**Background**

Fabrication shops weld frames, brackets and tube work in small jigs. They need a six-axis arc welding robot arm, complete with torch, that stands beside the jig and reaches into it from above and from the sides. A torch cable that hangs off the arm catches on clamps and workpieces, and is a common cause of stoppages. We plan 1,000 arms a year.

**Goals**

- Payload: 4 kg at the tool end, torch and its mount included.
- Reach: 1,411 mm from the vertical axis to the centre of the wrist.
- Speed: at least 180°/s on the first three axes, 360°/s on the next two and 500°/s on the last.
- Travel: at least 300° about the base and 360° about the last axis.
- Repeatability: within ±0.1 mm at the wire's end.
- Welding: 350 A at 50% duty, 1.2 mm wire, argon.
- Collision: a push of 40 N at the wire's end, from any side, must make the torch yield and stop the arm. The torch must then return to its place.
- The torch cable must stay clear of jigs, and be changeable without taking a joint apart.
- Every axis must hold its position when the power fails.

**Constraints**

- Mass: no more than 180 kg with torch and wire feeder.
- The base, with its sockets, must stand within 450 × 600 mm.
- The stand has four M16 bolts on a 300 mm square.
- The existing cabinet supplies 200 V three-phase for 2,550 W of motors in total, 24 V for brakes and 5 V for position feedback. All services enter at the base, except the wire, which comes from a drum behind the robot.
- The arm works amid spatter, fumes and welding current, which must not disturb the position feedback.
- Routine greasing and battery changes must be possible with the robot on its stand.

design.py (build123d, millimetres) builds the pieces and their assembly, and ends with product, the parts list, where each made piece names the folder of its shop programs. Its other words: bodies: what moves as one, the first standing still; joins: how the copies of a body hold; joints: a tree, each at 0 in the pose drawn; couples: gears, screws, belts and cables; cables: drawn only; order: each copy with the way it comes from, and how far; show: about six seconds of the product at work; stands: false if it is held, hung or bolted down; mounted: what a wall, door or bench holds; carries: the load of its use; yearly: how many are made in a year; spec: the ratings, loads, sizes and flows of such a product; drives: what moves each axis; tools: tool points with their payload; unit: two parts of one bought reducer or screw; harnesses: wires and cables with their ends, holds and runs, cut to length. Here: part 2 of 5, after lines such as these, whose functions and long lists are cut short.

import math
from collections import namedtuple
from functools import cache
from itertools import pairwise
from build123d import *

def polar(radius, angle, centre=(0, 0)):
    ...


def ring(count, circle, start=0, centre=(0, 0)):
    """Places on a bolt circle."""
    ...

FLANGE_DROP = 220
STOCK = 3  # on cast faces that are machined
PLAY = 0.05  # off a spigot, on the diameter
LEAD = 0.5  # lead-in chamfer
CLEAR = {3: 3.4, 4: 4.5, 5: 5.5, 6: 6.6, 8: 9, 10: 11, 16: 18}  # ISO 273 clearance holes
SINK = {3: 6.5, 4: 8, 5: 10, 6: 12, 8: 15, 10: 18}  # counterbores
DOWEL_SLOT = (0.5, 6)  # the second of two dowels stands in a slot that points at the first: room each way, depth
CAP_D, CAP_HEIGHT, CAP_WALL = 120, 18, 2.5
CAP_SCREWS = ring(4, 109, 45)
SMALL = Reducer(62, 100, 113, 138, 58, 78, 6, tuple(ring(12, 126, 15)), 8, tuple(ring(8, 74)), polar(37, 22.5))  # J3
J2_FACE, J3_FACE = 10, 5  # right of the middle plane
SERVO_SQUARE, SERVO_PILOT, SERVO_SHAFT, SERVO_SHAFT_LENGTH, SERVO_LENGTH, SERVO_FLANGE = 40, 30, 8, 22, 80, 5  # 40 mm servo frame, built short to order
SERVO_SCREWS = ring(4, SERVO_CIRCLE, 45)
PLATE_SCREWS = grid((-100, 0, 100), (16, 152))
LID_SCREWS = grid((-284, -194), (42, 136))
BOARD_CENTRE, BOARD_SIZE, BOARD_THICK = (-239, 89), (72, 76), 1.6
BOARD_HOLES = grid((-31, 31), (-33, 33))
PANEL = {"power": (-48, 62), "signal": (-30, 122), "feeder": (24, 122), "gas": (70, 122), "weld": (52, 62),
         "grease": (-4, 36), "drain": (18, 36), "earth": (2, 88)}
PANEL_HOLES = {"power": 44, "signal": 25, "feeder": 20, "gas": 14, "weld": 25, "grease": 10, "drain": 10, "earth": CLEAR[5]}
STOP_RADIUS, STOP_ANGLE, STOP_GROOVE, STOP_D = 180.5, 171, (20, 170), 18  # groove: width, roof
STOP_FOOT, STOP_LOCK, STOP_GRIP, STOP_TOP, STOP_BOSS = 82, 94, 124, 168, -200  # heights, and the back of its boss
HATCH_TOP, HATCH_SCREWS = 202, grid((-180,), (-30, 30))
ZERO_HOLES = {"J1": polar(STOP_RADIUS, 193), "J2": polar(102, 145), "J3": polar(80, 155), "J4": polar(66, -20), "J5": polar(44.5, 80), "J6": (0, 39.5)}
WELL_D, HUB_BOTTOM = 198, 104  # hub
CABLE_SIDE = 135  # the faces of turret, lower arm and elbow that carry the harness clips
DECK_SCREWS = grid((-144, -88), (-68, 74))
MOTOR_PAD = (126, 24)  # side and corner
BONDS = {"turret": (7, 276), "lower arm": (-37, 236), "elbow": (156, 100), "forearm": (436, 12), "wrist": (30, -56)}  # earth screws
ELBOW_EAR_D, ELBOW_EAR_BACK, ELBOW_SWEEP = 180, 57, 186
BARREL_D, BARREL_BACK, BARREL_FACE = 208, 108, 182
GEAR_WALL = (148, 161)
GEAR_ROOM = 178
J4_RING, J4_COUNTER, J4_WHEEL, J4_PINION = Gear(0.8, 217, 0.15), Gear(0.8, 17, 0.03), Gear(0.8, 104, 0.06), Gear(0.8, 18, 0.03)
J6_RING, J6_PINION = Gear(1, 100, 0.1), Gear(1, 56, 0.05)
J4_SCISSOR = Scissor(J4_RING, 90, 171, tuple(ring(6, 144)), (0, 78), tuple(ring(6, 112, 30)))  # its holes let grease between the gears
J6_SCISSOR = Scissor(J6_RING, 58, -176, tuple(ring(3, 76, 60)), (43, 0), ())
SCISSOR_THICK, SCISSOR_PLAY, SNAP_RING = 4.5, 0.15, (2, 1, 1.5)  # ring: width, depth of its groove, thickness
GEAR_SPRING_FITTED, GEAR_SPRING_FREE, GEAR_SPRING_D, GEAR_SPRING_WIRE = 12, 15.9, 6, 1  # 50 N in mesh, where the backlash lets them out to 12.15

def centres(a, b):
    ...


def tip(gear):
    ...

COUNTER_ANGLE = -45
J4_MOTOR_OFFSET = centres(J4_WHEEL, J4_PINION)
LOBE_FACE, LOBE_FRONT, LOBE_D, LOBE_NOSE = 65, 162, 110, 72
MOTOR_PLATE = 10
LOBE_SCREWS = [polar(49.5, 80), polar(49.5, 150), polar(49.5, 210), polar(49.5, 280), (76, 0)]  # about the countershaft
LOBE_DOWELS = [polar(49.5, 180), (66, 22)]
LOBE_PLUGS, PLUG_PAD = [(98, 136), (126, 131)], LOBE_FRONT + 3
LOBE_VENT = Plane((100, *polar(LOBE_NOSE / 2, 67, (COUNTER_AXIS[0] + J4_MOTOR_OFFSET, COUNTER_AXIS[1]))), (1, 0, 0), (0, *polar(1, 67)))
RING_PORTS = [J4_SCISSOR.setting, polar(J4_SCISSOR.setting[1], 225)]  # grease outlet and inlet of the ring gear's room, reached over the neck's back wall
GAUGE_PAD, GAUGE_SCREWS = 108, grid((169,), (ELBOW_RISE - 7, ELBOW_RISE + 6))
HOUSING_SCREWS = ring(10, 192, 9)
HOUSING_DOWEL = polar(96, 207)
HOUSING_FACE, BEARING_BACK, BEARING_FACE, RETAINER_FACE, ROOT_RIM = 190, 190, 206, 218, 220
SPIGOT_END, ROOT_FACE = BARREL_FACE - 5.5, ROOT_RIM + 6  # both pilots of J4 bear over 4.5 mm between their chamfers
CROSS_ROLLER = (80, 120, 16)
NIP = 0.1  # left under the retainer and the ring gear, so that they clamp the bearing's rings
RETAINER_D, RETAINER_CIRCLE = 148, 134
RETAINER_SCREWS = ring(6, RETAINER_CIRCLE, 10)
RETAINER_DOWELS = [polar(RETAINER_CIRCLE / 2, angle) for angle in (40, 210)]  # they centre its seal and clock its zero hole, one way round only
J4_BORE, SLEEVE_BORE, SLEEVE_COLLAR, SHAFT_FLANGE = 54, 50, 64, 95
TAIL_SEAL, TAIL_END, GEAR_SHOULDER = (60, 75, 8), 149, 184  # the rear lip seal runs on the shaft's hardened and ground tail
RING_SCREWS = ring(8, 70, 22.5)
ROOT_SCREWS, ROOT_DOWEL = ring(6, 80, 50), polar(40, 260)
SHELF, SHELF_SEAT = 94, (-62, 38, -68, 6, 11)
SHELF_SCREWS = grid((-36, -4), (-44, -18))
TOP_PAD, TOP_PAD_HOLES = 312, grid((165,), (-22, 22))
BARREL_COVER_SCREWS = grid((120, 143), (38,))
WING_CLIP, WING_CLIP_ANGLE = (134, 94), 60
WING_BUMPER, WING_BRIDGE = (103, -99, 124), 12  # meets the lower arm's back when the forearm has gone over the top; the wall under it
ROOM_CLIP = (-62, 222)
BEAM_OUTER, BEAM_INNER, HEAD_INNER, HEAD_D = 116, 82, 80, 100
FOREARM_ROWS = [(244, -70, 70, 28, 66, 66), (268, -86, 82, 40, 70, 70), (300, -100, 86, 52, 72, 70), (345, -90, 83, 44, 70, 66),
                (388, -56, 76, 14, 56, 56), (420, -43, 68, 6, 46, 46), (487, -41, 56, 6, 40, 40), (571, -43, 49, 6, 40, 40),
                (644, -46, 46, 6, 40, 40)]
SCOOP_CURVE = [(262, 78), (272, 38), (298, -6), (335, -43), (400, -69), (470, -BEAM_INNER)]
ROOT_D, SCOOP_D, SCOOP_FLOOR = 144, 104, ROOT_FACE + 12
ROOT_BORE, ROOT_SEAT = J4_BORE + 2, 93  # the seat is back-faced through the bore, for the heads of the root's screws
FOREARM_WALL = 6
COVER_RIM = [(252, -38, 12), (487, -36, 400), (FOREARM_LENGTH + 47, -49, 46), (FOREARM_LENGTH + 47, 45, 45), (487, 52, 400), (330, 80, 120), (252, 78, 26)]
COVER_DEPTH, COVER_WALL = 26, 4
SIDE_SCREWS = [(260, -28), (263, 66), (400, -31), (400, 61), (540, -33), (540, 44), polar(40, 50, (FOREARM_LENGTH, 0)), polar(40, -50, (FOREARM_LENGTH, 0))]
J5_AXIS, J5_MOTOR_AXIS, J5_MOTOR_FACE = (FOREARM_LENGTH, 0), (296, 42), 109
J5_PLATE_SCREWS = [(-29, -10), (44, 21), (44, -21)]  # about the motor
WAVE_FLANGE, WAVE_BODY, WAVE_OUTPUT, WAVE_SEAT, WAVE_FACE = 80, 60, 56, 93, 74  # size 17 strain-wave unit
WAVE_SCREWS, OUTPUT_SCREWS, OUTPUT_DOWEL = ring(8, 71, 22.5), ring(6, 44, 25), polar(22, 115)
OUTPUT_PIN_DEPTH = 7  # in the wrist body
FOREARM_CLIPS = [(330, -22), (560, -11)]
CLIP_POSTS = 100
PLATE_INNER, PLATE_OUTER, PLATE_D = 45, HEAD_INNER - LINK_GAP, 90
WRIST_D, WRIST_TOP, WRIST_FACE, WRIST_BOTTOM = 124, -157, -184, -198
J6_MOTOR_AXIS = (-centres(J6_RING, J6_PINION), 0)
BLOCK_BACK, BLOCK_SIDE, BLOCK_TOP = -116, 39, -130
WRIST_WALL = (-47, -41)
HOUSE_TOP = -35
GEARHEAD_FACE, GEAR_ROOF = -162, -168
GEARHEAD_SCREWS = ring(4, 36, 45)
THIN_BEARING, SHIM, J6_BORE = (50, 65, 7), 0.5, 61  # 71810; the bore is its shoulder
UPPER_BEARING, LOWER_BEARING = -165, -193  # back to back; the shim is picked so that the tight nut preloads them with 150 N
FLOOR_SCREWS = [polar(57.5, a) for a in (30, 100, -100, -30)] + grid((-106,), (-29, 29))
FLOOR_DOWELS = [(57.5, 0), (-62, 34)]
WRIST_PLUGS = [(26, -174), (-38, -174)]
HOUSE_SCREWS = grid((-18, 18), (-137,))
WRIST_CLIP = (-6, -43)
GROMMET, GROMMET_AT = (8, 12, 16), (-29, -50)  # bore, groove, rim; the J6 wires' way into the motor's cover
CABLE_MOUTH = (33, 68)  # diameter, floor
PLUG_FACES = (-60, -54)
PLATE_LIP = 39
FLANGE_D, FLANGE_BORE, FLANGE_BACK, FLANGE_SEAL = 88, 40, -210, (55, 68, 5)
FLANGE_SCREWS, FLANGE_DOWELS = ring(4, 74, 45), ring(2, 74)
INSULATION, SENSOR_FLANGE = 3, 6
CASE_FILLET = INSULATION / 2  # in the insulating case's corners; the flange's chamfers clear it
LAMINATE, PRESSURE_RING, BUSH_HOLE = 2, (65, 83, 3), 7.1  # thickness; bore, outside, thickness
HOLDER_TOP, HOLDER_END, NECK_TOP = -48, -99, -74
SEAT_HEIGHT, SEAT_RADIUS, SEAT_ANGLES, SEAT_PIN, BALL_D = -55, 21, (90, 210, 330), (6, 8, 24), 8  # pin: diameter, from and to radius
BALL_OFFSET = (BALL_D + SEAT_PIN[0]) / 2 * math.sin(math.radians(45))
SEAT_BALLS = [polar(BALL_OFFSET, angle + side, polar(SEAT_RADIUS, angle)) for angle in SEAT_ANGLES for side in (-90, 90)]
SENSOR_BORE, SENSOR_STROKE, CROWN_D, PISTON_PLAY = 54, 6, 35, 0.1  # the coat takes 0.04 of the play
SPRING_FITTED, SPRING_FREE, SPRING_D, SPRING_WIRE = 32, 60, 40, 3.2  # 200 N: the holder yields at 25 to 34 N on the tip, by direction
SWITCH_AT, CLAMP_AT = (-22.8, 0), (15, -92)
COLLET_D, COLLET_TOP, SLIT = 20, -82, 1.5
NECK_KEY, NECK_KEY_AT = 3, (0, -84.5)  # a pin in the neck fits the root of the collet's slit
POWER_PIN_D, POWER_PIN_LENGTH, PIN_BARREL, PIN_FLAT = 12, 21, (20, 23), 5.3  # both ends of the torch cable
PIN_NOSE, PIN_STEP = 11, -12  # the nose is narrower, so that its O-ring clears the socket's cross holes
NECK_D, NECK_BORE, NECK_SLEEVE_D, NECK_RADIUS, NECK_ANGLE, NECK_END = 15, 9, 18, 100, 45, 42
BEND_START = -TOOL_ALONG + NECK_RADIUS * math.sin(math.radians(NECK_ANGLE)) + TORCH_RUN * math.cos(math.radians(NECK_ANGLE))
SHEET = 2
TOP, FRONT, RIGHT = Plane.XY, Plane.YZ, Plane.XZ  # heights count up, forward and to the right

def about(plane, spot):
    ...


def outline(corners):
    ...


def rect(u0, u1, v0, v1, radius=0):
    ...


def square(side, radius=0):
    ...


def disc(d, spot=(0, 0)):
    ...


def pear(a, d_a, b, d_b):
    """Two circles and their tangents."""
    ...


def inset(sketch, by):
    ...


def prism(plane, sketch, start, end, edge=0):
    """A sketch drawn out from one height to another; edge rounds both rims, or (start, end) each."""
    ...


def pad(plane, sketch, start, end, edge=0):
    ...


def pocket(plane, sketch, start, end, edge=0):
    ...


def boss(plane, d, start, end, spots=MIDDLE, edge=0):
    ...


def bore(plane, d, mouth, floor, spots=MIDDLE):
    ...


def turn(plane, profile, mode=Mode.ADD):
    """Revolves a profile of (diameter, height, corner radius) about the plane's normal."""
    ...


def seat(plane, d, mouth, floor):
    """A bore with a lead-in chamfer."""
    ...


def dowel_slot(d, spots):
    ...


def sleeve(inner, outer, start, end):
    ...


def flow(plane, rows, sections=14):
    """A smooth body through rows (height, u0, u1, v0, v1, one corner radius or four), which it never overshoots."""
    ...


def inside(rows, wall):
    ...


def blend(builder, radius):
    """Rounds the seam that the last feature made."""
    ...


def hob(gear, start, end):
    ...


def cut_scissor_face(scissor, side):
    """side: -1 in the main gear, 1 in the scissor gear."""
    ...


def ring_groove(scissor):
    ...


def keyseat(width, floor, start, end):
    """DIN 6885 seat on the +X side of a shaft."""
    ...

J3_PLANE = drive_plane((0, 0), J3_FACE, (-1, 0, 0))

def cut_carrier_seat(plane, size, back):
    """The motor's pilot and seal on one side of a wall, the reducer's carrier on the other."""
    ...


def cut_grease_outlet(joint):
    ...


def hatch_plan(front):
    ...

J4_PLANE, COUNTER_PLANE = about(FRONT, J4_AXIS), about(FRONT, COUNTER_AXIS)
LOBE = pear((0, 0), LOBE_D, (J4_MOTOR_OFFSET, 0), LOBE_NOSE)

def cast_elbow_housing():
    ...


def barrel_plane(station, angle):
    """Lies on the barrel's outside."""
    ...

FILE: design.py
def make_elbow_housing():
    with BuildPart() as elbow:
        add(cast_elbow_housing())
        pocket(J3_PLANE, square(*MOTOR_PAD), STOCK, 0)
        bore(RIGHT, ELBOW_SWEEP, ELBOW_EAR_BACK + 2 * STOCK, ELBOW_EAR_BACK)
        cut_carrier_seat(J3_PLANE, SMALL, ELBOW_EAR_BACK - J3_FACE)
        cut_grease_outlet("J3")
        bore(RIGHT, 8, -30, ELBOW_EAR_BACK, [ZERO_HOLES["J3"]])
        bore(J4_PLANE, 260, BARREL_FACE + STOCK, BARREL_FACE)
        seat(J4_PLANE, GEAR_ROOM, BARREL_FACE, GEAR_WALL[1])
        seat(J4_PLANE, TAIL_SEAL[1], GEAR_WALL[1], GEAR_WALL[1] - 9)
        bore(J4_PLANE, 66, GEAR_WALL[1], GEAR_WALL[0])
        bore(COUNTER_PLANE, 24, BARREL_FACE, GEAR_WALL[1])
        bore(COUNTER_PLANE, 21, GEAR_WALL[1], 150)
        bore(COUNTER_PLANE, 24, 150, 158)
        pocket(COUNTER_PLANE, LOBE, LOBE_FACE - STOCK, LOBE_FACE)
        bore(COUNTER_PLANE, 4, LOBE_FACE, LOBE_FACE + 14, LOBE_SCREWS)
        bore(COUNTER_PLANE, 4, LOBE_FACE, LOBE_FACE + 7, LOBE_DOWELS)
        bore(FRONT, 6, PLUG_PAD, 148, LOBE_PLUGS)
        bore(LOBE_VENT, 6, 1, -12)
        bore(J4_PLANE, 6, *GEAR_WALL, RING_PORTS)
        bore(RIGHT, 4, -GAUGE_PAD, 11 - GAUGE_PAD, GAUGE_SCREWS)
        bore(J4_PLANE, 5, BARREL_FACE, BARREL_FACE - 16, HOUSING_SCREWS)
        bore(J4_PLANE, 4, BARREL_FACE, BARREL_FACE - 8, [HOUSING_DOWEL])
        pocket(TOP, rect(*SHELF_SEAT), SHELF, SHELF + STOCK)
        bore(TOP, 6, SHELF, SHELF - 16, SHELF_SCREWS)
        bore(TOP, 6, TOP_PAD, TOP_PAD - 14, TOP_PAD_HOLES)
        bore(RIGHT, 5, CABLE_SIDE, CABLE_SIDE - 14, [WING_CLIP, BONDS["elbow"]])
        bore(FRONT, 4, GEAR_WALL[0], GEAR_WALL[0] + 9.5, [ROOM_CLIP])
        bore(FRONT, 6, WING_BUMPER[0], WING_BUMPER[0] + WING_BRIDGE, [WING_BUMPER[1:]])
        for spot in BARREL_COVER_SCREWS:
            bore(barrel_plane(*spot), 4, 1, -11)
    return elbow.part


PINION_SPOT = polar(centres(J4_RING, J4_COUNTER), COUNTER_ANGLE)


@cache
def cast_bearing_housing():
    with BuildPart() as housing:
        turn(TOP, [(104, SPIGOT_END - STOCK), (BARREL_D - 2, SPIGOT_END - STOCK), (BARREL_D - 3, HOUSING_FACE, 2), (RETAINER_D + 4, HOUSING_FACE, 5),
                   (RETAINER_D + 2, BEARING_FACE + STOCK), (114, BEARING_FACE + STOCK), (113, BEARING_BACK + STOCK), (105, BEARING_BACK + STOCK)])
        boss(TOP, 40, SPIGOT_END - STOCK, HOUSING_FACE - 1, [PINION_SPOT], (0, 2))
        pad(TOP, rect(-5, 5, -100, -70, 3), HOUSING_FACE - 1, HOUSING_FACE + 6, (0, 2))  # rib
    return housing.part


HOUSING_TURNED = [(110, SPIGOT_END), (GEAR_ROOM - 1, SPIGOT_END), (GEAR_ROOM - PLAY, SPIGOT_END + LEAD), (GEAR_ROOM - PLAY, BARREL_FACE),
                  (228, BARREL_FACE), (228, BEARING_FACE - NIP), (CROSS_ROLLER[1] + 1, BEARING_FACE - NIP), (CROSS_ROLLER[1], BEARING_FACE - NIP - LEAD),
                  (CROSS_ROLLER[1], BEARING_BACK), (110, BEARING_BACK)]


def make_bearing_housing():
    with BuildPart() as housing:
        add(cast_bearing_housing())
        turn(TOP, HOUSING_TURNED, Mode.INTERSECT)
        bore(TOP, CLEAR[5], HOUSING_FACE + 1, 170, HOUSING_SCREWS)
        bore(TOP, 4, HOUSING_FACE + 1, 170, [HOUSING_DOWEL])
        bore(TOP, 4, BEARING_FACE, BEARING_FACE - 15, RETAINER_SCREWS)
        bore(TOP, 4, BEARING_FACE, BEARING_FACE - 7, RETAINER_DOWELS)
    return housing.part


J5_PLANE, J5_MOTOR_PLANE = about(RIGHT, J5_AXIS), about(RIGHT, J5_MOTOR_AXIS)


def scoop(deeper=0):
    """The open side of the forearm, in which the torch cable swings."""
    spots = [Vector(x - deeper * lean, y - deeper * math.sqrt(1 - lean ** 2)) for (x, y), lean in zip(SCOOP_CURVE, (1, 0.9, 0.8, 0.55, 0.25, 0))]
    corners = [spots[-1], Vector(720, spots[-1].Y), Vector(720, spots[0].Y), spots[0]]
    edges = [Edge.make_spline(spots, [Vector(0.15, -1), Vector(1, 0)])] + [Edge.make_line(a, b) for a, b in zip(corners, corners[1:])]
    return prism(TOP, Face(Wire(edges)), -130, 130)


@cache
def cast_forearm():
    rows = [(x, -BEAM_OUTER + 1, 70, bottom, top, outer, lower, upper, 4) for x, bottom, top, outer, lower, upper in FOREARM_ROWS]
    with BuildPart() as forearm:
        add(flow(FRONT, rows, 18))
        fillet(forearm.faces().sort_by(Axis.X)[0].edges(), 3)
        add(scoop(), mode=Mode.SUBTRACT)
        blend(forearm, 6)
        boss(FRONT, ROOT_D, ROOT_RIM - STOCK, 254, edge=(0, 4))
        boss(J5_PLANE, HEAD_D, HEAD_INNER - STOCK, BEAM_OUTER - 0.5, edge=2)
        pad(RIGHT, outline(COVER_RIM), BEAM_OUTER - 6, BEAM_OUTER + STOCK)
        bore(FRONT, SCOOP_D, 420, SCOOP_FLOOR)
        blend(forearm, 3)
        # rooms for the motor, belt and wires
        room = flow(FRONT, inside(rows, FOREARM_WALL), 18) & prism(RIGHT, rect(251, 608, -120, 120), 30, 107)
        add(room - scoop(FOREARM_WALL) - prism(FRONT, disc(SCOOP_D + 2 * FOREARM_WALL), 240, 420) - prism(J5_PLANE, disc(WAVE_FLANGE + 2 * FOREARM_WALL), 70, 120),
            mode=Mode.SUBTRACT)
        pocket(RIGHT, inset(outline(COVER_RIM), 7), 105, BEAM_OUTER + 5)
        pad(J5_MOTOR_PLANE, square(54, 9), 22, 56, (6, 0))
        for spot in J5_PLATE_SCREWS:
            boss(J5_MOTOR_PLANE, 12, 52, J5_MOTOR_FACE + STOCK, [spot])
        pocket(J5_MOTOR_PLANE, square(44, 4), 27, 112)
        pocket(J5_MOTOR_PLANE, rect(18, 35, -15, 15, 3), 50, 60)
        boss(RIGHT, 12, 86, BEAM_OUTER + STOCK, SIDE_SCREWS)
        boss(RIGHT, 16, 52, CLIP_POSTS, FOREARM_CLIPS[:1])
        boss(RIGHT, 12, 85, CLIP_POSTS, FOREARM_CLIPS[1:])
        boss(RIGHT, 14, 81, CLIP_POSTS, [BONDS["forearm"]])
        pocket(RIGHT, rect(254, 304, -17.5, -6, 5), 35, 64)
        bore(J5_PLANE, WAVE_BODY - 2 * STOCK, 70, 110)
        bore(J5_PLANE, WAVE_FLANGE - 2 * STOCK, 70, WAVE_SEAT - STOCK)
        boss(FRONT, ROOT_SEAT - 1, SCOOP_FLOOR - 1, SCOOP_FLOOR + STOCK)
        bore(FRONT, ROOT_BORE, SCOOP_FLOOR + STOCK, 210)
    return forearm.part


def make_forearm():
    with BuildPart() as forearm:
        add(cast_forearm())
        pocket(RIGHT, rect(230, 700, -110, 110), BEAM_OUTER, BEAM_OUTER + STOCK)
        bore(FRONT, ROOT_D + 2, ROOT_RIM - STOCK, ROOT_RIM)
        seat(FRONT, SHAFT_FLANGE, ROOT_RIM, ROOT_FACE)
        bore(J5_PLANE, HEAD_D + 4, HEAD_INNER - STOCK, HEAD_INNER)
        bore(FRONT, ROOT_SEAT, SCOOP_FLOOR + STOCK, SCOOP_FLOOR)
        bore(FRONT, CLEAR[6], ROOT_FACE, SCOOP_FLOOR, ROOT_SCREWS)
        bore(FRONT, 6, ROOT_FACE, ROOT_FACE + 9, [ROOT_DOWEL])
        seat(J5_PLANE, WAVE_FLANGE, HEAD_INNER, WAVE_SEAT)
        bore(J5_PLANE, WAVE_BODY + 1, WAVE_SEAT, 106)
        bore(J5_PLANE, 3, WAVE_SEAT, 106, WAVE_SCREWS)
        bore(RIGHT, 4, BEAM_OUTER, BEAM_OUTER - 13, SIDE_SCREWS)
        bore(J5_MOTOR_PLANE, 13, J5_MOTOR_FACE + STOCK, J5_MOTOR_FACE, J5_PLATE_SCREWS)
        bore(J5_MOTOR_PLANE, 4, J5_MOTOR_FACE, J5_MOTOR_FACE - 13, J5_PLATE_SCREWS)
        bore(RIGHT, 4, CLIP_POSTS, CLIP_POSTS - 10, FOREARM_CLIPS)
        bore(RIGHT, 5, CLIP_POSTS, CLIP_POSTS - 12, [BONDS["forearm"]])
        bore(FRONT, 5, ROOT_RIM, 275, [ZERO_HOLES["J4"]])
        bore(J5_PLANE, 4, HEAD_INNER, HEAD_INNER + 9, [ZERO_HOLES["J5"]])
    return forearm.part


COVER_SEAT = BEAM_OUTER + COVER_DEPTH - 5


@cache
def cast_forearm_cover():
    rim, low, high = outline(COVER_RIM), BEAM_OUTER - 2, BEAM_OUTER + COVER_DEPTH
    with BuildPart() as cover:
        loft([RIGHT.offset(low) * inset(rim, 0.1), RIGHT.offset(high) * inset(rim, 1.5)], ruled=True)
        fillet(cover.faces().sort_by(Axis.Y)[0].edges(), 9)
        room = prism(RIGHT, inset(rim, COVER_WALL + 1), low - 1, high - COVER_WALL, (0, 5))
        add(room - [prism(RIGHT, disc(13, spot), low - 2, high) for spot in SIDE_SCREWS], mode=Mode.SUBTRACT)
    return cover.part


def make_forearm_cover():
    with BuildPart() as cover:
        add(cast_forearm_cover())
        pocket(RIGHT, rect(230, 700, -110, 110), BEAM_OUTER, BEAM_OUTER - 3)
        bore(RIGHT, CLEAR[4], BEAM_OUTER, COVER_SEAT, SIDE_SCREWS)
        bore(RIGHT, SINK[4], BEAM_OUTER + COVER_DEPTH, COVER_SEAT, SIDE_SCREWS)
    return cover.part


J6_MOTOR_PLANE = about(TOP, J6_MOTOR_AXIS)


@cache
def wrist_plan():
    with BuildSketch() as plan:
        Circle(WRIST_D / 2)
        add(rect(BLOCK_BACK, 0, -BLOCK_SIDE, BLOCK_SIDE, 12))
        fillet([v for v in plan.vertices() if -60 < v.X < -40], 12)
    return plan.face()


@cache
def cast_wrist_body():
    with BuildPart() as wrist:
        pad(TOP, wrist_plan(), WRIST_FACE - STOCK, WRIST_TOP, (0, 3))
        add(flow(TOP, [(WRIST_FACE + 3, -40, 40, -70, -47, 8), (-120, -40, 40, -75, -PLATE_INNER - 2, 8), (-55, -42, 42, -77, -PLATE_INNER - 2, 8), (0, -42, 42, -77, -PLATE_INNER - 2, 8)], 6))
        pad(RIGHT, pear((0, 0), PLATE_D, (0, -88), 70), PLATE_INNER, PLATE_OUTER + STOCK, (4, 6))
        lip = (disc(PLATE_D - 1) - disc(PLATE_D - 15)) & outline([(0, 0), polar(60, 80), polar(60, 135)])
        pad(RIGHT, lip.face(), PLATE_LIP, PLATE_INNER + 4)
        boss(RIGHT, 11, PLATE_LIP, PLATE_OUTER + STOCK, [ZERO_HOLES["J5"]])
        pad(RIGHT, rect(13, 23, -108, -52, 4), PLATE_INNER - 4, PLATE_INNER + 3, (3, 0))  # rib
        pocket(RIGHT, rect(-27, 27, -148, -46, 12), PLATE_INNER + 16, PLATE_OUTER + STOCK + 1, (4, 0))  # to save weight
        pad(TOP, rect(BLOCK_BACK + 1, WRIST_WALL[0] + 3, 1 - BLOCK_SIDE, BLOCK_SIDE - 1, (11, 2, 2, 11)), WRIST_TOP - 4, BLOCK_TOP)
        pad(FRONT, rect(-52, BLOCK_SIDE + 2, WRIST_TOP - 4, HOUSE_TOP, (3, 3, 12, 3)), *WRIST_WALL, (0, 2))
        pad(FRONT, rect(22, 31, -106, -43, 4), WRIST_WALL[1] - 1, WRIST_WALL[1] + 4, (0, 3))  # rib
        for spot, face in zip(WRIST_PLUGS, PLUG_FACES):
            boss(RIGHT, 16, -30, face, [spot], (0, 2))
        # gear room and the gearhead's well
        bore(TOP, 100, WRIST_FACE - 5, GEAR_ROOF - STOCK)
        bore(J6_MOTOR_PLANE, 56, WRIST_FACE - 5, GEAR_ROOF - STOCK)
        pocket(TOP, rect(-62, -40, -15, 15, 3), WRIST_FACE - 5, GEAR_ROOF - STOCK)
        bore(TOP, 55, WRIST_FACE, WRIST_TOP + 1)
        bore(J6_MOTOR_PLANE, 57, BLOCK_TOP + 1, GEARHEAD_FACE + STOCK)
        bore(RIGHT, CABLE_MOUTH[0] - 2 * STOCK, PLATE_INNER, CABLE_MOUTH[1] - STOCK)
    return wrist.part


def make_wrist_body():
    with BuildPart() as wrist:
        add(cast_wrist_body())
        pocket(TOP, square(300), WRIST_FACE, WRIST_FACE - STOCK)
        bore(TOP, 105, WRIST_FACE, GEAR_ROOF)
        bore(J6_MOTOR_PLANE, 61, WRIST_FACE, GEAR_ROOF)
        bore(TOP, THIN_BEARING[1], WRIST_TOP, UPPER_BEARING)
        bore(TOP, J6_BORE, GEAR_ROOF, WRIST_TOP)
        bore(TOP, 5, GEAR_ROOF, WRIST_TOP, [J6_SCISSOR.setting])
        bore(J6_MOTOR_PLANE, 48, BLOCK_TOP, GEARHEAD_FACE)
        bore(J6_MOTOR_PLANE, 26, GEAR_ROOF, GEARHEAD_FACE)
        bore(J6_MOTOR_PLANE, CLEAR[3], GEAR_ROOF, GEARHEAD_FACE, GEARHEAD_SCREWS)
        bore(TOP, 3, WRIST_FACE, WRIST_FACE + 12, FLOOR_SCREWS)
        bore(TOP, 3, WRIST_FACE, WRIST_FACE + 7, FLOOR_DOWELS)
        pocket(RIGHT, square(300), PLATE_OUTER, PLATE_OUTER + STOCK)
        bore(FRONT, GROMMET[1], *WRIST_WALL, [GROMMET_AT])
        seat(RIGHT, WAVE_OUTPUT, PLATE_OUTER, WAVE_FACE)
        bore(RIGHT, 16, WAVE_FACE, PLATE_INNER)
        bore(RIGHT, 20, WAVE_FACE, WAVE_FACE - 2)
        bore(RIGHT, CABLE_MOUTH[0], PLATE_INNER, CABLE_MOUTH[1])
        bore(RIGHT, CLEAR[4], WAVE_FACE, PLATE_INNER, OUTPUT_SCREWS)
        bore(RIGHT, SINK[4], PLATE_INNER, PLATE_INNER + 6, OUTPUT_SCREWS)
        bore(RIGHT, 4, WAVE_FACE, WAVE_FACE - OUTPUT_PIN_DEPTH, [OUTPUT_DOWEL])
        bore(RIGHT, 4, PLATE_INNER, PLATE_INNER + 10, [WRIST_CLIP])
        bore(RIGHT, 5, PLATE_INNER, PLATE_INNER + 12, [BONDS["wrist"]])
        bore(RIGHT, 4, PLATE_LIP, PLATE_OUTER, [ZERO_HOLES["J5"]])
        for spot, face in zip(WRIST_PLUGS, PLUG_FACES):
            bore(RIGHT, 5, face, -30, [spot])
        bore(FRONT, 3, BLOCK_BACK + 1, BLOCK_BACK + 10, HOUSE_SCREWS)
    return wrist.part


# ---------------------------------------------------------------- turned, milled and geared pieces

J4_SHAFT = [(J4_BORE, TAIL_END), (TAIL_SEAL[0] - 3, TAIL_END), (TAIL_SEAL[0], TAIL_END + 4), (TAIL_SEAL[0], GEAR_SHOULDER), (79, GEAR_SHOULDER), (80, GEAR_SHOULDER + LEAD),
            (80, BEARING_FACE), (SHAFT_FLANGE - PLAY, BEARING_FACE), (SHAFT_FLANGE - PLAY, ROOT_FACE - 1), (SHAFT_FLANGE - 1, ROOT_FACE), (SLEEVE_COLLAR, ROOT_FACE),
            (SLEEVE_COLLAR, ROOT_FACE - 3), (J4_BORE + 1, ROOT_FACE - 3), (J4_BORE, ROOT_FACE - 4.5)]


def make_j4_shaft():
    with BuildPart() as shaft:
        turn(TOP, J4_SHAFT)
        bore(TOP, 4, GEAR_SHOULDER, GEAR_SHOULDER + 13, RING_SCREWS)
        bore(TOP, 6, ROOT_FACE, ROOT_FACE - 11.5, ROOT_SCREWS)
        bore(TOP, 6, ROOT_FACE, ROOT_FACE - 8, [ROOT_DOWEL])
    return shaft.part


SEAL_RETAINER = [(106, BEARING_FACE), (RETAINER_D, BEARING_FACE), (RETAINER_D, RETAINER_FACE - 1), (RETAINER_D - 2, RETAINER_FACE),
                 (116, RETAINER_FACE), (115, RETAINER_FACE - 1), (115, 209), (106, 209)]
RETAINER_SLOT = dowel_slot(4, RETAINER_DOWELS)


def make_seal_retainer():
    with BuildPart() as retainer:
        turn(TOP, SEAL_RETAINER)
        with Locations(TOP.offset(RETAINER_FACE)), Locations(*RETAINER_SCREWS):
            CounterBoreHole(CLEAR[4] / 2, SINK[4] / 2, 3)
        bore(TOP, 5, RETAINER_FACE, RETAINER_FACE - 8, [ZERO_HOLES["J4"]])
        bore(TOP, 4, RETAINER_FACE, BEARING_FACE, RETAINER_DOWELS[:1])
        pocket(TOP, RETAINER_SLOT, RETAINER_FACE, BEARING_FACE)
    return retainer.part


GUIDE_SLEEVE = [(SLEEVE_BORE + 1.5, TAIL_END - 3), (J4_BORE - 1, TAIL_END - 3), (J4_BORE + 0.1, TAIL_END - 1), (J4_BORE + 0.1, ROOT_FACE - 3),
                (SLEEVE_COLLAR - 0.2, ROOT_FACE - 3), (SLEEVE_COLLAR - 0.2, ROOT_FACE), (SLEEVE_BORE + 2, ROOT_FACE), (SLEEVE_BORE, ROOT_FACE - 2),
                (SLEEVE_BORE, TAIL_END - 1)]


def make_guide_sleeve():
    with BuildPart() as guide:
        turn(TOP, GUIDE_SLEEVE)
    return guide.part


RING_TEETH, RING_WEB = (162, J4_SCISSOR.face), 168.5
RING_GEAR = [(79, RING_TEETH[0]), (tip(J4_RING), RING_TEETH[0]), (tip(J4_RING), RING_TEETH[1]), (J4_SCISSOR.hub - PLAY, RING_TEETH[1]),
             (J4_SCISSOR.hub - PLAY, BEARING_BACK - LEAD), (J4_SCISSOR.hub - 1, BEARING_BACK), (81, BEARING_BACK), (80 + PLAY, BEARING_BACK - LEAD),
             (80 + PLAY, GEAR_SHOULDER - NIP), (TAIL_SEAL[0] + 1, GEAR_SHOULDER - NIP), (TAIL_SEAL[0] + 1, RING_WEB), (79, RING_WEB)]


def cut_scissor_seat(scissor):
    d, start, end = ring_groove(scissor)
    turn(TOP, sleeve(d, scissor.hub, start, end), Mode.SUBTRACT)
    cut_scissor_face(scissor, -1)


def make_j4_ring_gear():
    with BuildPart() as gear:
        turn(TOP, RING_GEAR)
        bore(TOP, CLEAR[4], RING_WEB, GEAR_SHOULDER, RING_SCREWS)
        cut_scissor_seat(J4_SCISSOR)
        hob(J4_RING, *RING_TEETH)
    return gear.part


def scissor_blank(scissor):
    return sleeve(scissor.hub, tip(scissor.gear), scissor.face, scissor.face + SCISSOR_THICK)


def make_scissor_gear(scissor):
    with BuildPart() as gear:
        turn(TOP, scissor_blank(scissor))
        cut_scissor_face(scissor, 1)
        if scissor.holes:
            bore(TOP, CLEAR[5], scissor.face, scissor.face + SCISSOR_THICK, scissor.holes)
        hob(scissor.gear, scissor.face, scissor.face + SCISSOR_THICK)
    return gear.part


def make_gear_spring():
    with BuildPart() as spring:
        turn(TOP, sleeve(GEAR_SPRING_D - 2 * GEAR_SPRING_WIRE, GEAR_SPRING_D, 0, GEAR_SPRING_FITTED))
    return spring.part


COUNTER_BEARING = (12, 24, 6)  # 6901
COUNTER_BEARINGS, COUNTER_TEETH, COUNTER_KEY = (58.5, 152), (158, 175.5), (4, 3.5, 67, 77)
CIRCLIP_GROOVE, CIRCLIP_THICK = (11.5, COUNTER_BEARINGS[1] - 1.1, COUNTER_BEARINGS[1]), 1  # DIN 471; it holds the front bearing against the teeth
COUNTERSHAFT = [(0, COUNTER_BEARINGS[0]), (11, COUNTER_BEARINGS[0]), (12, COUNTER_BEARINGS[0] + LEAD), (12, COUNTER_TEETH[0]),
                (tip(J4_COUNTER), COUNTER_TEETH[0]), (tip(J4_COUNTER), COUNTER_TEETH[1]), (0, COUNTER_TEETH[1])]


def make_j4_countershaft():
    with BuildPart() as shaft:
        turn(TOP, COUNTERSHAFT)
        turn(TOP, sleeve(CIRCLIP_GROOVE[0], 14, *CIRCLIP_GROOVE[1:]), Mode.SUBTRACT)
        keyseat(*COUNTER_KEY)
        hob(J4_COUNTER, *COUNTER_TEETH)
    return shaft.part


WHEEL_TEETH, WHEEL_KEYWAY = (70, 79), (4, 7.8)
WHEEL_BORE = COUNTER_BEARING[0] + 0.02  # bonded with retaining compound, so that it doesn't rock on its key as the drive reverses

WHEEL = [(12.6, 64.5), (19, 64.5), (19, WHEEL_TEETH[0]), (tip(J4_WHEEL), WHEEL_TEETH[0]), (tip(J4_WHEEL), WHEEL_TEETH[1]), (12.6, WHEEL_TEETH[1]),
         (WHEEL_BORE, WHEEL_TEETH[1] - 0.3), (WHEEL_BORE, 64.8)]


def keyway(width, reach):
    pocket(TOP, rect(0, reach, -width / 2, width / 2), -300, 300)


def make_j4_wheel():
    with BuildPart() as gear:
        turn(TOP, WHEEL)
        keyway(*WHEEL_KEYWAY)
        hob(J4_WHEEL, *WHEEL_TEETH)
    return gear.part


PINION_TEETH, PINION_SCREW = (69.5, 79.5), 61
PINION_BORE = SERVO_SHAFT + 0.02  # bonded with retaining compound, which holds 28 N m; the set screw on the flat places it
MOTOR_PINION = [(SERVO_SHAFT + 0.6, 58), (14.4, 58), (14.4, 64), (tip(J4_PINION), PINION_TEETH[0]), (tip(J4_PINION), PINION_TEETH[1]),
                (PINION_BORE, PINION_TEETH[1]), (PINION_BORE, 58.3)]
HOB_RELIEF = (12.2, 64, PINION_TEETH[0])


def make_j4_pinion():
    with BuildPart() as gear:
        turn(TOP, MOTOR_PINION)
        turn(TOP, sleeve(HOB_RELIEF[0], 20, *HOB_RELIEF[1:]), Mode.SUBTRACT)
        bore(FRONT, 3, 8, 0, [(0, PINION_SCREW)])
        hob(J4_PINION, *PINION_TEETH)
    return gear.part


LOBE_SLOT, FLOOR_SLOT = dowel_slot(4, LOBE_DOWELS), dowel_slot(3, FLOOR_DOWELS)


def make_j4_motor_plate():
    back, motor = LOBE_FACE - MOTOR_PLATE, about(TOP, (J4_MOTOR_OFFSET, 0))
    with BuildPart() as plate:
        pad(TOP, LOBE, back, LOBE_FACE)
        seat(TOP, 24, LOBE_FACE, COUNTER_BEARINGS[0])
        bore(TOP, 21, LOBE_FACE, COUNTER_BEARINGS[0] - 1)
        seat(motor, SERVO_PILOT, back, LOBE_FACE)
        bore(motor, 4, back, LOBE_FACE, SERVO_SCREWS)
        bore(TOP, CLEAR[4], back, LOBE_FACE, LOBE_SCREWS)
        bore(TOP, 4, back, LOBE_FACE, LOBE_DOWELS)
        pocket(TOP, LOBE_SLOT, LOBE_FACE, LOBE_FACE - DOWEL_SLOT[1])
    return plate.part


CABLE_TUBE = [(14.6, 67), (15.9, 67), (15.9, WAVE_FACE - 2), (19.8, WAVE_FACE - 2), (19.8, WAVE_FACE - 0.1), (15, WAVE_FACE - 0.1), (15, 128.5), (14, 128.5),
              (12, 126), (12, 69)]  # its collar is shut in between wrist and reducer


def make_cable_tube():
    with BuildPart() as tube:
        turn(TOP, CABLE_TUBE)
    return tube.part


PULLEY_GUARD = [(14.9, 126), (42, 126), (42, 126.7), (40, 127.5), (20, 128.5), (14.9, 128.5)]  # pressed on the cable tube; keeps the wires off the pulley


def make_pulley_guard():
    with BuildPart() as guard:
        turn(TOP, PULLEY_GUARD)
    return guard.part


STOP_PIN = [(0, STOP_FOOT), (STOP_D - 2, STOP_FOOT), (STOP_D - PLAY, STOP_FOOT + 1), (STOP_D - PLAY, STOP_TOP - 1), (STOP_D - 2, STOP_TOP), (0, STOP_TOP)]
STOP_NECK, PULLING_THREAD = (16, STOP_LOCK - 4.5, STOP_LOCK + 4.5), (8, 14)  # the set screw's groove; size and depth


def make_stop_pin():
    with BuildPart() as pin:
        turn(TOP, STOP_PIN)
        turn(TOP, sleeve(STOP_NECK[0], STOP_D, *STOP_NECK[1:]), Mode.SUBTRACT)
        bore(TOP, PULLING_THREAD[0], STOP_TOP, STOP_TOP - PULLING_THREAD[1])
    return pin.part


def make_wrist_floor():
    with BuildPart() as floor:
        pad(TOP, wrist_plan(), WRIST_BOTTOM, WRIST_FACE)
        bore(TOP, THIN_BEARING[1], LOWER_BEARING, LOWER_BEARING + THIN_BEARING[2])
        seat(TOP, FLANGE_SEAL[1], WRIST_BOTTOM, WRIST_BOTTOM + FLANGE_SEAL[2])
        bore(TOP, 61, WRIST_BOTTOM, WRIST_FACE)
        bore(J6_MOTOR_PLANE, 25, WRIST_FACE, WRIST_FACE - 9)
        bore(TOP, 4, WRIST_BOTTOM, WRIST_BOTTOM + 7, [ZERO_HOLES["J6"]])
        bore(TOP, CLEAR[3], WRIST_BOTTOM, WRIST_FACE, FLOOR_SCREWS)
        bore(TOP, SINK[3], WRIST_BOTTOM, WRIST_BOTTOM + 3, FLOOR_SCREWS)
        bore(TOP, 3, WRIST_BOTTOM, WRIST_FACE, FLOOR_DOWELS)
        pocket(TOP, FLOOR_SLOT, WRIST_FACE, WRIST_FACE - DOWEL_SLOT[1])
    return floor.part


J6_TEETH, J6_HUB, J6_KEYWAY = (-183, J6_SCISSOR.face), (LOWER_BEARING + THIN_BEARING[2], UPPER_BEARING - SHIM), (4, 26.8)
J6_GEAR = [(51, J6_HUB[0]), (58, J6_HUB[0]), (58, J6_TEETH[0]), (tip(J6_RING), J6_TEETH[0]), (tip(J6_RING), J6_TEETH[1]), (J6_SCISSOR.hub - PLAY, J6_TEETH[1]),
           (J6_SCISSOR.hub - PLAY, J6_HUB[1] - LEAD), (J6_SCISSOR.hub - 1, J6_HUB[1]), (51, J6_HUB[1]), (50, J6_HUB[1] - LEAD), (50, J6_HUB[0] + LEAD)]
GEARHEAD_SHAFT, DRIVER_TEETH, DRIVER_HUB, J6_PINION_KEYWAY = 13, (-183, -171), (-186.5, -166.5), (5, 8.8)  # 80 MPa on the key at peak torque
J6_DRIVER = [(GEARHEAD_SHAFT, DRIVER_HUB[0]), (23, DRIVER_HUB[0]), (23, DRIVER_TEETH[0]), (tip(J6_PINION), DRIVER_TEETH[0]), (tip(J6_PINION), DRIVER_TEETH[1]),
             (23, DRIVER_TEETH[1]), (23, DRIVER_HUB[1]), (GEARHEAD_SHAFT + 0.6, DRIVER_HUB[1]), (GEARHEAD_SHAFT, DRIVER_HUB[1] - 0.3)]


def make_j6_gear():
    with BuildPart() as gear:
        turn(TOP, J6_GEAR)
        keyway(*J6_KEYWAY)
        cut_scissor_seat(J6_SCISSOR)
        hob(J6_RING, *J6_TEETH)
    return gear.part


def make_j6_pinion():
    with BuildPart() as gear:
        turn(TOP, J6_DRIVER)
        keyway(*J6_PINION_KEYWAY)
        hob(J6_PINION, *DRIVER_TEETH)
    return gear.part


NUT_FACE, NUT_TOP, FLANGE_KEY = UPPER_BEARING + THIN_BEARING[2], -147, (4, 22.5, -184, -168)
TOOL_FLANGE = [(FLANGE_BORE + 2 * CASE_FILLET, -FLANGE_DROP), (FLANGE_D - 2 * CASE_FILLET, -FLANGE_DROP), (FLANGE_D, CASE_FILLET - FLANGE_DROP),
               (FLANGE_D, FLANGE_BACK), (FLANGE_SEAL[0], FLANGE_BACK),
               (FLANGE_SEAL[0], LOWER_BEARING - LEAD), (54.2, LOWER_BEARING), (50, LOWER_BEARING), (50, NUT_FACE - 1), (50, NUT_FACE + 1), (50, NUT_TOP - 0.8),
               (48.4, NUT_TOP), (FLANGE_BORE + 2, NUT_TOP), (FLANGE_BORE, NUT_TOP - 1),
               (FLANGE_BORE, CASE_FILLET - FLANGE_DROP)]
FLANGE_RELIEF = (48.4, NUT_FACE - 1, NUT_FACE + 1)


def make_tool_flange():
    with BuildPart() as flange:
        turn(TOP, TOOL_FLANGE)
        turn(TOP, sleeve(FLANGE_RELIEF[0], 52, *FLANGE_RELIEF[1:]), Mode.SUBTRACT)
        keyseat(*FLANGE_KEY)
        bore(TOP, 5, -FLANGE_DROP, FLANGE_BACK, FLANGE_SCREWS)
        bore(TOP, 5, -FLANGE_DROP, 7 - FLANGE_DROP, FLANGE_DOWELS)
        bore(TOP, 4, -FLANGE_DROP, FLANGE_BACK, [ZERO_HOLES["J6"]])
    return flange.part


SPANNER_HEIGHT = NUT_TOP - 3.5
FLANGE_NUT = [(50, NUT_FACE), (55, NUT_FACE), (55, NUT_FACE + 0.5), (64.4, NUT_FACE + 0.5), (64.4, WRIST_TOP + 2), (58, WRIST_TOP + 2), (58, NUT_TOP - LEAD),
              (57, NUT_TOP), (50, NUT_TOP)]  # M50 x 1; its rim keeps spatter off the bearing


def make_flange_nut():
    with BuildPart() as nut:
        turn(TOP, FLANGE_NUT)
        for side in (-1, 1):
            bore(FRONT, 3.2, side * 30, side * 26.5, [(0, SPANNER_HEIGHT)])  # for a pin spanner
    return nut.part


INSULATING_DOWEL = [(0, -8.5), (4.2, -8.5), (5.07, -8), (5.07, 6.5), (4.2, 7), (0, 7)]


def make_insulating_dowel():
    with BuildPart() as dowel:
        turn(TOP, INSULATING_DOWEL)
    return dowel.part


# ---------------------------------------------------------------- shock sensor and torch

CAP_FACE = -INSULATION - SENSOR_FLANGE
SENSOR_D, SENSOR_FLOOR, SEAT_FLOOR, SENSOR_END, CAP_THREAD, PISTON_FLOOR = 62, -54, -59, -67, 56, HOLDER_TOP + 3  # M56 x 1.5
SPRING_TOP = PISTON_FLOOR + SPRING_FITTED
SENSOR_HOUSING = [(33, SENSOR_END), (SENSOR_D - 5, SENSOR_END), (SENSOR_D, SENSOR_END + 6), (SENSOR_D, CAP_FACE), (FLANGE_D - 2, CAP_FACE), (FLANGE_D, CAP_FACE + 1),
                  (FLANGE_D, -INSULATION), (CAP_THREAD, -INSULATION), (CAP_THREAD, SPRING_TOP - 3), (SENSOR_BORE, SPRING_TOP - 3), (SENSOR_BORE, SENSOR_FLOOR),
                  (39, SENSOR_FLOOR), (39, SEAT_FLOOR), (33, SEAT_FLOOR)]
SENSOR_RELIEF = (CAP_THREAD + 0.6, SPRING_TOP - 3, SPRING_TOP)
BALL_HEIGHT, BALL_HOLE = SEAT_HEIGHT - BALL_OFFSET, BALL_D - 0.05
PIN_POCKETS = [polar(SEAT_RADIUS - 0.2, angle) for angle in SEAT_ANGLES]  # they stop a pin before it tops a ball
PIN_SCREW = (0, SEAT_HEIGHT)  # holds the cable's power pin


def make_sensor_housing():
    with BuildPart() as housing:
        turn(TOP, SENSOR_HOUSING)
        bore(TOP, *SENSOR_RELIEF)
        bore(TOP, BUSH_HOLE, CAP_FACE, -INSULATION, FLANGE_SCREWS)
        bore(TOP, 5.1, CAP_FACE, -INSULATION, FLANGE_DOWELS)
        bore(TOP, 2 * SEAT_PIN[0], SENSOR_FLOOR, SEAT_FLOOR, PIN_POCKETS)
        bore(TOP, BALL_HOLE, SENSOR_FLOOR, BALL_HEIGHT - BALL_D / 2, SEAT_BALLS)
        bore(RIGHT, 7, 0, SENSOR_D, [PIN_SCREW])
    return housing.part


RING_SEAT = CAP_FACE - LAMINATE
RING_FACE = RING_SEAT - PRESSURE_RING[2]
INSULATING_RING = [(SENSOR_D + 0.2, RING_FACE), (PRESSURE_RING[0] - 0.2, RING_FACE), (PRESSURE_RING[0] - 0.2, RING_SEAT), (PRESSURE_RING[1] + 1, RING_SEAT),
                   (PRESSURE_RING[1] + 1, CAP_FACE), (SENSOR_D + 0.2, CAP_FACE)]  # its collar keeps the steel ring off the housing


def make_insulating_ring():
    with BuildPart() as insulator:
        turn(TOP, INSULATING_RING)
        bore(TOP, BUSH_HOLE, RING_SEAT, CAP_FACE, FLANGE_SCREWS)
    return insulator.part


def make_pressure_ring():
    inner, outer, thickness = PRESSURE_RING
    with BuildPart() as plate:
        turn(TOP, sleeve(inner, outer, 0, thickness))
        bore(TOP, CLEAR[5], 0, thickness, FLANGE_SCREWS)
    return plate.part


SPANNER_HOLES = ring(2, 44, 90)
SENSOR_CAP = [(30, SPRING_TOP - 2), (33, SPRING_TOP - 2), (33, SPRING_TOP), (CAP_THREAD - 2, SPRING_TOP), (CAP_THREAD, SPRING_TOP + 1), (CAP_THREAD, -INSULATION - 1),
              (CAP_THREAD - 2, -INSULATION), (30, -INSULATION)]
LEAD_SLOT, SLOT_FLOOR, SWITCH_TOP = rect(-26, -10, -3.5, 3.5, 3.2), -9, -7  # for the switch's lead


def make_sensor_cap():
    with BuildPart() as cap:
        turn(TOP, SENSOR_CAP)
        pocket(TOP, LEAD_SLOT, -INSULATION, SLOT_FLOOR)
        bore(TOP, 5, SLOT_FLOOR, SPRING_TOP, [SWITCH_AT])
        bore(TOP, 4.2, -INSULATION, -INSULATION - 4, SPANNER_HOLES)  # for a pin spanner
    return cap.part


PISTON_TOP = SPRING_TOP - SENSOR_STROKE
SENSOR_PISTON = [(28, HOLDER_TOP), (SENSOR_BORE - 1, HOLDER_TOP), (SENSOR_BORE - PISTON_PLAY, HOLDER_TOP + LEAD), (SENSOR_BORE - PISTON_PLAY, PISTON_TOP), (51, PISTON_TOP),
                 (51, PISTON_FLOOR + 1), (SPRING_D + 0.6, PISTON_FLOOR + 1), (SPRING_D + 0.6, PISTON_FLOOR), (28, PISTON_FLOOR)]


def make_sensor_piston():
    with BuildPart() as piston:
        turn(TOP, SENSOR_PISTON)
    return piston.part


def pin_socket(mouth):
    """The outline of a power pin's socket, from its mouth down."""
    return [(d, mouth + z) for d, z in ((POWER_PIN_D + 1, 0), (POWER_PIN_D, -1.5), (POWER_PIN_D, PIN_STEP), (PIN_NOSE, PIN_STEP - 1.5), (PIN_NOSE, -POWER_PIN_LENGTH - 1))]


SHANK_D, SOCKET_FLOOR = 28, pin_socket(HOLDER_TOP)[-1][1]
TORCH_HOLDER = [(NECK_D + 1, HOLDER_END), (COLLET_D - 1, HOLDER_END), (COLLET_D, HOLDER_END + LEAD), (COLLET_D, COLLET_TOP), (SHANK_D, COLLET_TOP), (SHANK_D, HOLDER_TOP - 3),
                (CROWN_D, HOLDER_TOP - 3), (CROWN_D, HOLDER_TOP - LEAD), (CROWN_D - 1, HOLDER_TOP), *pin_socket(HOLDER_TOP),
                (7, SOCKET_FLOOR), (7, NECK_TOP), (NECK_D + PLAY, NECK_TOP), (NECK_D + PLAY, HOLDER_END + LEAD)]
NECK_SEAL = (NECK_D + 3.2, -79, -76.2)  # groove for an O-ring 15 x 2
SEAT_PLANES = [Plane((0, 0, SEAT_HEIGHT), (0, 0, 1), (*polar(1, angle), 0)) for angle in SEAT_ANGLES]


def make_torch_holder():
    with BuildPart() as holder:
        turn(TOP, TORCH_HOLDER)
        for plane in SEAT_PLANES:
            bore(plane, SEAT_PIN[0], 0, SHANK_D / 2)
        bore(RIGHT, 6, 0, 15, [PIN_SCREW])
        bore(TOP, *NECK_SEAL)
        pocket(RIGHT, rect(-COLLET_D, COLLET_D, HOLDER_END, COLLET_TOP), -NECK_KEY / 2, NECK_KEY / 2)
    return holder.part


CLAMP_D, CLAMP_TOP, CLAMP_SEAT, CLAMP_THREAD = 44, -85, 11, 11.5
NECK_CLAMP = [(COLLET_D + PLAY, HOLDER_END), (CLAMP_D, HOLDER_END), (CLAMP_D, CLAMP_TOP - LEAD), (CLAMP_D - 1, CLAMP_TOP), (COLLET_D + 1, CLAMP_TOP),
              (COLLET_D + PLAY, CLAMP_TOP - LEAD)]


def make_neck_clamp():
    with BuildPart() as clamp:
        turn(TOP, NECK_CLAMP)
        bore(RIGHT, SINK[5], CLAMP_D / 2, CLAMP_SEAT, [CLAMP_AT])
        bore(RIGHT, CLEAR[5], CLAMP_SEAT, 0, [CLAMP_AT])
        bore(RIGHT, 5, 0, -CLAMP_THREAD, [CLAMP_AT])
        pocket(RIGHT, rect(0, CLAMP_D, HOLDER_END, CLAMP_TOP), -SLIT / 2, SLIT / 2)
    return clamp.part


BEND_END = polar(NECK_RADIUS, -NECK_ANGLE, (-NECK_RADIUS, BEND_START))
NECK_MOUTH = polar(NECK_END, -90 - NECK_ANGLE, BEND_END)
TORCH_WAY = polar(1, -90 - NECK_ANGLE)
TIP_PLANE = Plane((NECK_MOUTH[0], 0, NECK_MOUTH[1]), (0, 1, 0), (TORCH_WAY[0], 0, TORCH_WAY[1]))
NECK_THREAD = 13  # M10 x 1
NECK_LEAD, NECK_LEAD_ANGLE = 2, 18  # lead-in for the O-ring to ISO 3601-2: 0.65 a side for 0.4 of squeeze, its edges polished round
NECK_NOSE = NECK_D - 2 * NECK_LEAD * math.tan(math.radians(NECK_LEAD_ANGLE))


def swan_neck(inner, outer, top):
    with BuildPart() as tube:
        with BuildLine(Plane.XZ):
            Line((0, top), (0, BEND_START))
            RadiusArc((0, BEND_START), BEND_END, NECK_RADIUS)
            Line(BEND_END, NECK_MOUTH)
        with BuildSketch(TOP.offset(top)):
            Circle(outer / 2)
            Circle(inner / 2, mode=Mode.SUBTRACT)
        sweep()
    return tube.part


def make_torch_neck():
    with BuildPart() as neck:
        add(swan_neck(NECK_BORE, NECK_D, NECK_TOP))
        turn(TOP, [(NECK_NOSE, NECK_TOP), (2 * NECK_D - NECK_NOSE, NECK_TOP), (2 * NECK_D - NECK_NOSE, NECK_TOP - 2 * NECK_LEAD)], Mode.SUBTRACT)
        bore(TIP_PLANE, 10, 0, -NECK_THREAD)
        bore(FRONT, NECK_KEY, 0, NECK_D, [NECK_KEY_AT])
    return neck.part


NECK_RING = [(14.1, 0), (19, 0), (20, 0.5), (20, 4.4), (19, 4.9), (14.1, 4.9)]


def make_neck_ring():
    with BuildPart() as collar:
        turn(TOP, NECK_RING)
    return collar.part


INSULATOR_SEAT, NOZZLE_SEAT, ORIFICE_SEAT, GAS_HOLES, TIP_SEAT, TIP_THREAD = 5, 24, 34, 42, 58, 9
INSULATOR_THREAD, NOZZLE_THREAD, NOZZLE_D, STALK_D = 12, 17, 20, 10  # both of pitch 1
# The welding current passes from the neck's end face into the tip body's first shoulder.
TIP_BODY = [(5.5, -10), (8.4, -10), (10, -9.2), (10, 0), (14, 0), (14, INSULATOR_SEAT), (INSULATOR_THREAD, INSULATOR_SEAT), (INSULATOR_THREAD, NOZZLE_SEAT - 2),
            (STALK_D, NOZZLE_SEAT - 1), (STALK_D, TIP_SEAT), (5, TIP_SEAT), (5, GAS_HOLES + 2), (5.5, GAS_HOLES + 2)]
TIP_RELIEFS = [(8.6, -2, 0), (10.6, INSULATOR_SEAT, INSULATOR_SEAT + 2)]
TIP_FLATS = (9, 49, 57)  # for a spanner: across, from, to


def make_tip_body():
    with BuildPart() as body:
        turn(TOP, TIP_BODY)
        for d, start, end in TIP_RELIEFS:
            turn(TOP, sleeve(d, d + 2, start, end), Mode.SUBTRACT)
        bore(TOP, 6, TIP_SEAT, TIP_SEAT - TIP_THREAD)  # M6 contact tip
        bore(FRONT, 2.5, -6, 6, [(0, GAS_HOLES)])
        for side in (-1, 1):
            pocket(FRONT, rect(-10, 10, *TIP_FLATS[1:]), side * TIP_FLATS[0] / 2, side * 10)
    return body.part


# The tapered nozzle of 350 A torches, 13 mm at the mouth; it ends level with the contact tip.
NOZZLE = [(NOZZLE_THREAD, NOZZLE_SEAT), (NOZZLE_D, NOZZLE_SEAT), (NOZZLE_D, 52), (15.5, 93), (13, 93), (13, 68.4), (15, 68), (15, ORIFICE_SEAT + 3.2),
          (NOZZLE_THREAD, ORIFICE_SEAT + 3.2)]


def make_nozzle():
    with BuildPart() as nozzle:
        turn(TOP, NOZZLE)
    return nozzle.part


def make_sensor_spring():
    with BuildPart() as spring:
        turn(TOP, sleeve(SPRING_D - 2 * SPRING_WIRE, SPRING_D, 0, SPRING_FITTED))
    return spring.part


# ---------------------------------------------------------------- mouldings

CASE_RIM = 17


def make_insulating_case():
    with BuildPart() as case:
        turn(TOP, [(34, -INSULATION), (94.2, -INSULATION, 1), (95.2, CASE_RIM, 1), (120, CASE_RIM), (119.8, CASE_RIM + 3), (FLANGE_D + 1.2, CASE_RIM + 3, 1),
                   (FLANGE_D + 0.3, 0, CASE_FILLET), (FLANGE_BORE - 0.3, 0, CASE_FILLET), (FLANGE_BORE - 1, 16), (34.8, 16)])
        bore(TOP, 7.3, 0, -INSULATION, FLANGE_SCREWS)
        bore(TOP, 5.3, 0, -INSULATION, FLANGE_DOWELS)
    return case.part


HOOD_OUTSIDE = [(96, -INSULATION), (94, -22, 6), (75.5, -33, 5), (75, -54, 40), (56, -103, 4), (NECK_SLEEVE_D + 1, -103)]
HOOD_INSIDE = [(NECK_SLEEVE_D + 1, -100), (51, -100, 2), (69, -54, 37), (69.5, -31, 8), (FLANGE_D - 3.4, -20, 3), (FLANGE_D - 2.8, -INSULATION)]  # stretched on the sensor
HOOD_HOLE = 9  # for the screws of the neck's clamp and the power pin


def make_hood():
    with BuildPart() as hood:
        turn(TOP, HOOD_OUTSIDE + HOOD_INSIDE)
        bore(RIGHT, HOOD_HOLE, 0, 40, [CLAMP_AT, PIN_SCREW])
    return hood.part


BOOT_FOOT, BOOT_TOP, BOOT_WALL = WRIST_TOP + 2, -12, 3
BOOT_INSIDE = [(55.1, BOOT_FOOT), (55, -143, 4), (46, -135, 6), (39, -75, 60), (27, -28, 30), (26, BOOT_TOP)]


def make_cable_boot():
    with BuildPart() as boot:
        turn(TOP, BOOT_INSIDE + [(d + 2 * BOOT_WALL, *rest) for d, *rest in reversed(BOOT_INSIDE)])
    return boot.part


def cap_notches(width, floor):
    notch = flow(TOP, [(floor, -width / 2, 30, -width / 2, width / 2, width / 2 - 0.5), (CAP_HEIGHT + 1, -width / 2 - 0.6, 30, -width / 2 - 0.6, width / 2 + 0.6, width / 2)])
    return [Pos(x, y) * Rot(0, 0, math.degrees(math.atan2(y, x))) * notch for x, y in CAP_SCREWS]


@cache
def cap_room():
    with BuildPart() as room:
        turn(TOP, [(0, 0), (CAP_D - 2 * CAP_WALL, 0), (CAP_D - 3 - 2 * CAP_WALL, CAP_HEIGHT - CAP_WALL), (0, CAP_HEIGHT - CAP_WALL)])
        add(cap_notches(12, -1), mode=Mode.SUBTRACT)
        fillet([e for e in room.edges(Select.NEW) if e.bounding_box().size.Z > CAP_WALL], 1.6)
        fillet(room.faces().sort_by(Axis.Z)[-1].edges(), CAP_WALL / 2)
    return room.part


def make_motor_cap():
    with BuildPart() as cap:
        turn(TOP, [(0, 0), (CAP_D, 0), (CAP_D - 3, CAP_HEIGHT, 5), (0, CAP_HEIGHT)])
        add(cap_notches(7.5, CAP_WALL), mode=Mode.SUBTRACT)
        add(cap_room(), mode=Mode.SUBTRACT)
        bore(TOP, CLEAR[3], 0, CAP_WALL, CAP_SCREWS)
    return cap.part


HOUSE_BOTTOM, HOUSE_WALL = BLOCK_TOP - 12, 2.5


@cache
def house(wall):
    """The J6 motor's cover, outside or less its wall."""
    side, roof, back = BLOCK_SIDE + 2 - wall, HOUSE_TOP - wall, BLOCK_BACK + 1 - HOUSE_WALL + wall
    with BuildPart() as body:
        pad(TOP, outline([(back, -side, 13 - wall), (WRIST_WALL[0], -side - 1.5), (WRIST_WALL[0], side + 1.5), (back, side, 13 - wall)]), HOUSE_BOTTOM, roof + 5)
        split(bisect_by=Plane((WRIST_WALL[0], 0, roof), z_dir=(-0.03, 0, 1)), keep=Keep.BOTTOM)
        fillet(body.faces().sort_by(Axis.Z)[-1].edges().sort_by(Axis.X)[:-1], 6 - wall)
    return body.part


def make_j6_motor_cover():
    with BuildPart() as cover:
        add(house(0))
        add(house(HOUSE_WALL), mode=Mode.SUBTRACT)
        bore(FRONT, CLEAR[3], BLOCK_BACK - 3, BLOCK_BACK + 3, HOUSE_SCREWS)
    return cover.part


# ---------------------------------------------------------------- sheet pieces

PANEL_THICK = 3


def make_connector_plate():
    with BuildPart() as plate:
        pad(TOP, rect(-110, 110, 8, 160, 6), 0, PANEL_THICK)
        bore(TOP, CLEAR[4], 0, PANEL_THICK, PLATE_SCREWS)
        for name, spot in PANEL.items():
            bore(TOP, PANEL_HOLES[name] + 0.4, 0, PANEL_THICK, [spot])
    return plate.part


def make_battery_lid():
    with BuildPart() as lid:
        pad(TOP, rect(-291, -187, 35, 143, 6), 0, SHEET)
        bore(TOP, CLEAR[4], 0, SHEET, LID_SCREWS)
        bore(about(TOP, BOARD_CENTRE), 4.2, 0, SHEET, BOARD_HOLES)
    return lid.part


def make_deck_cover():
    with BuildPart() as cover:
        pad(TOP, rect(-151, -81, -75, 81, 5), 0, SHEET)
        bore(TOP, WELL_D, 0, SHEET)
        bore(TOP, CLEAR[4], 0, SHEET, DECK_SCREWS)
    return cover.part


def make_stop_hatch():
    with BuildPart() as cover:
        pad(TOP, hatch_plan(-167), 0, SHEET)
        bore(TOP, CLEAR[4], 0, SHEET, HATCH_SCREWS)
    return cover.part
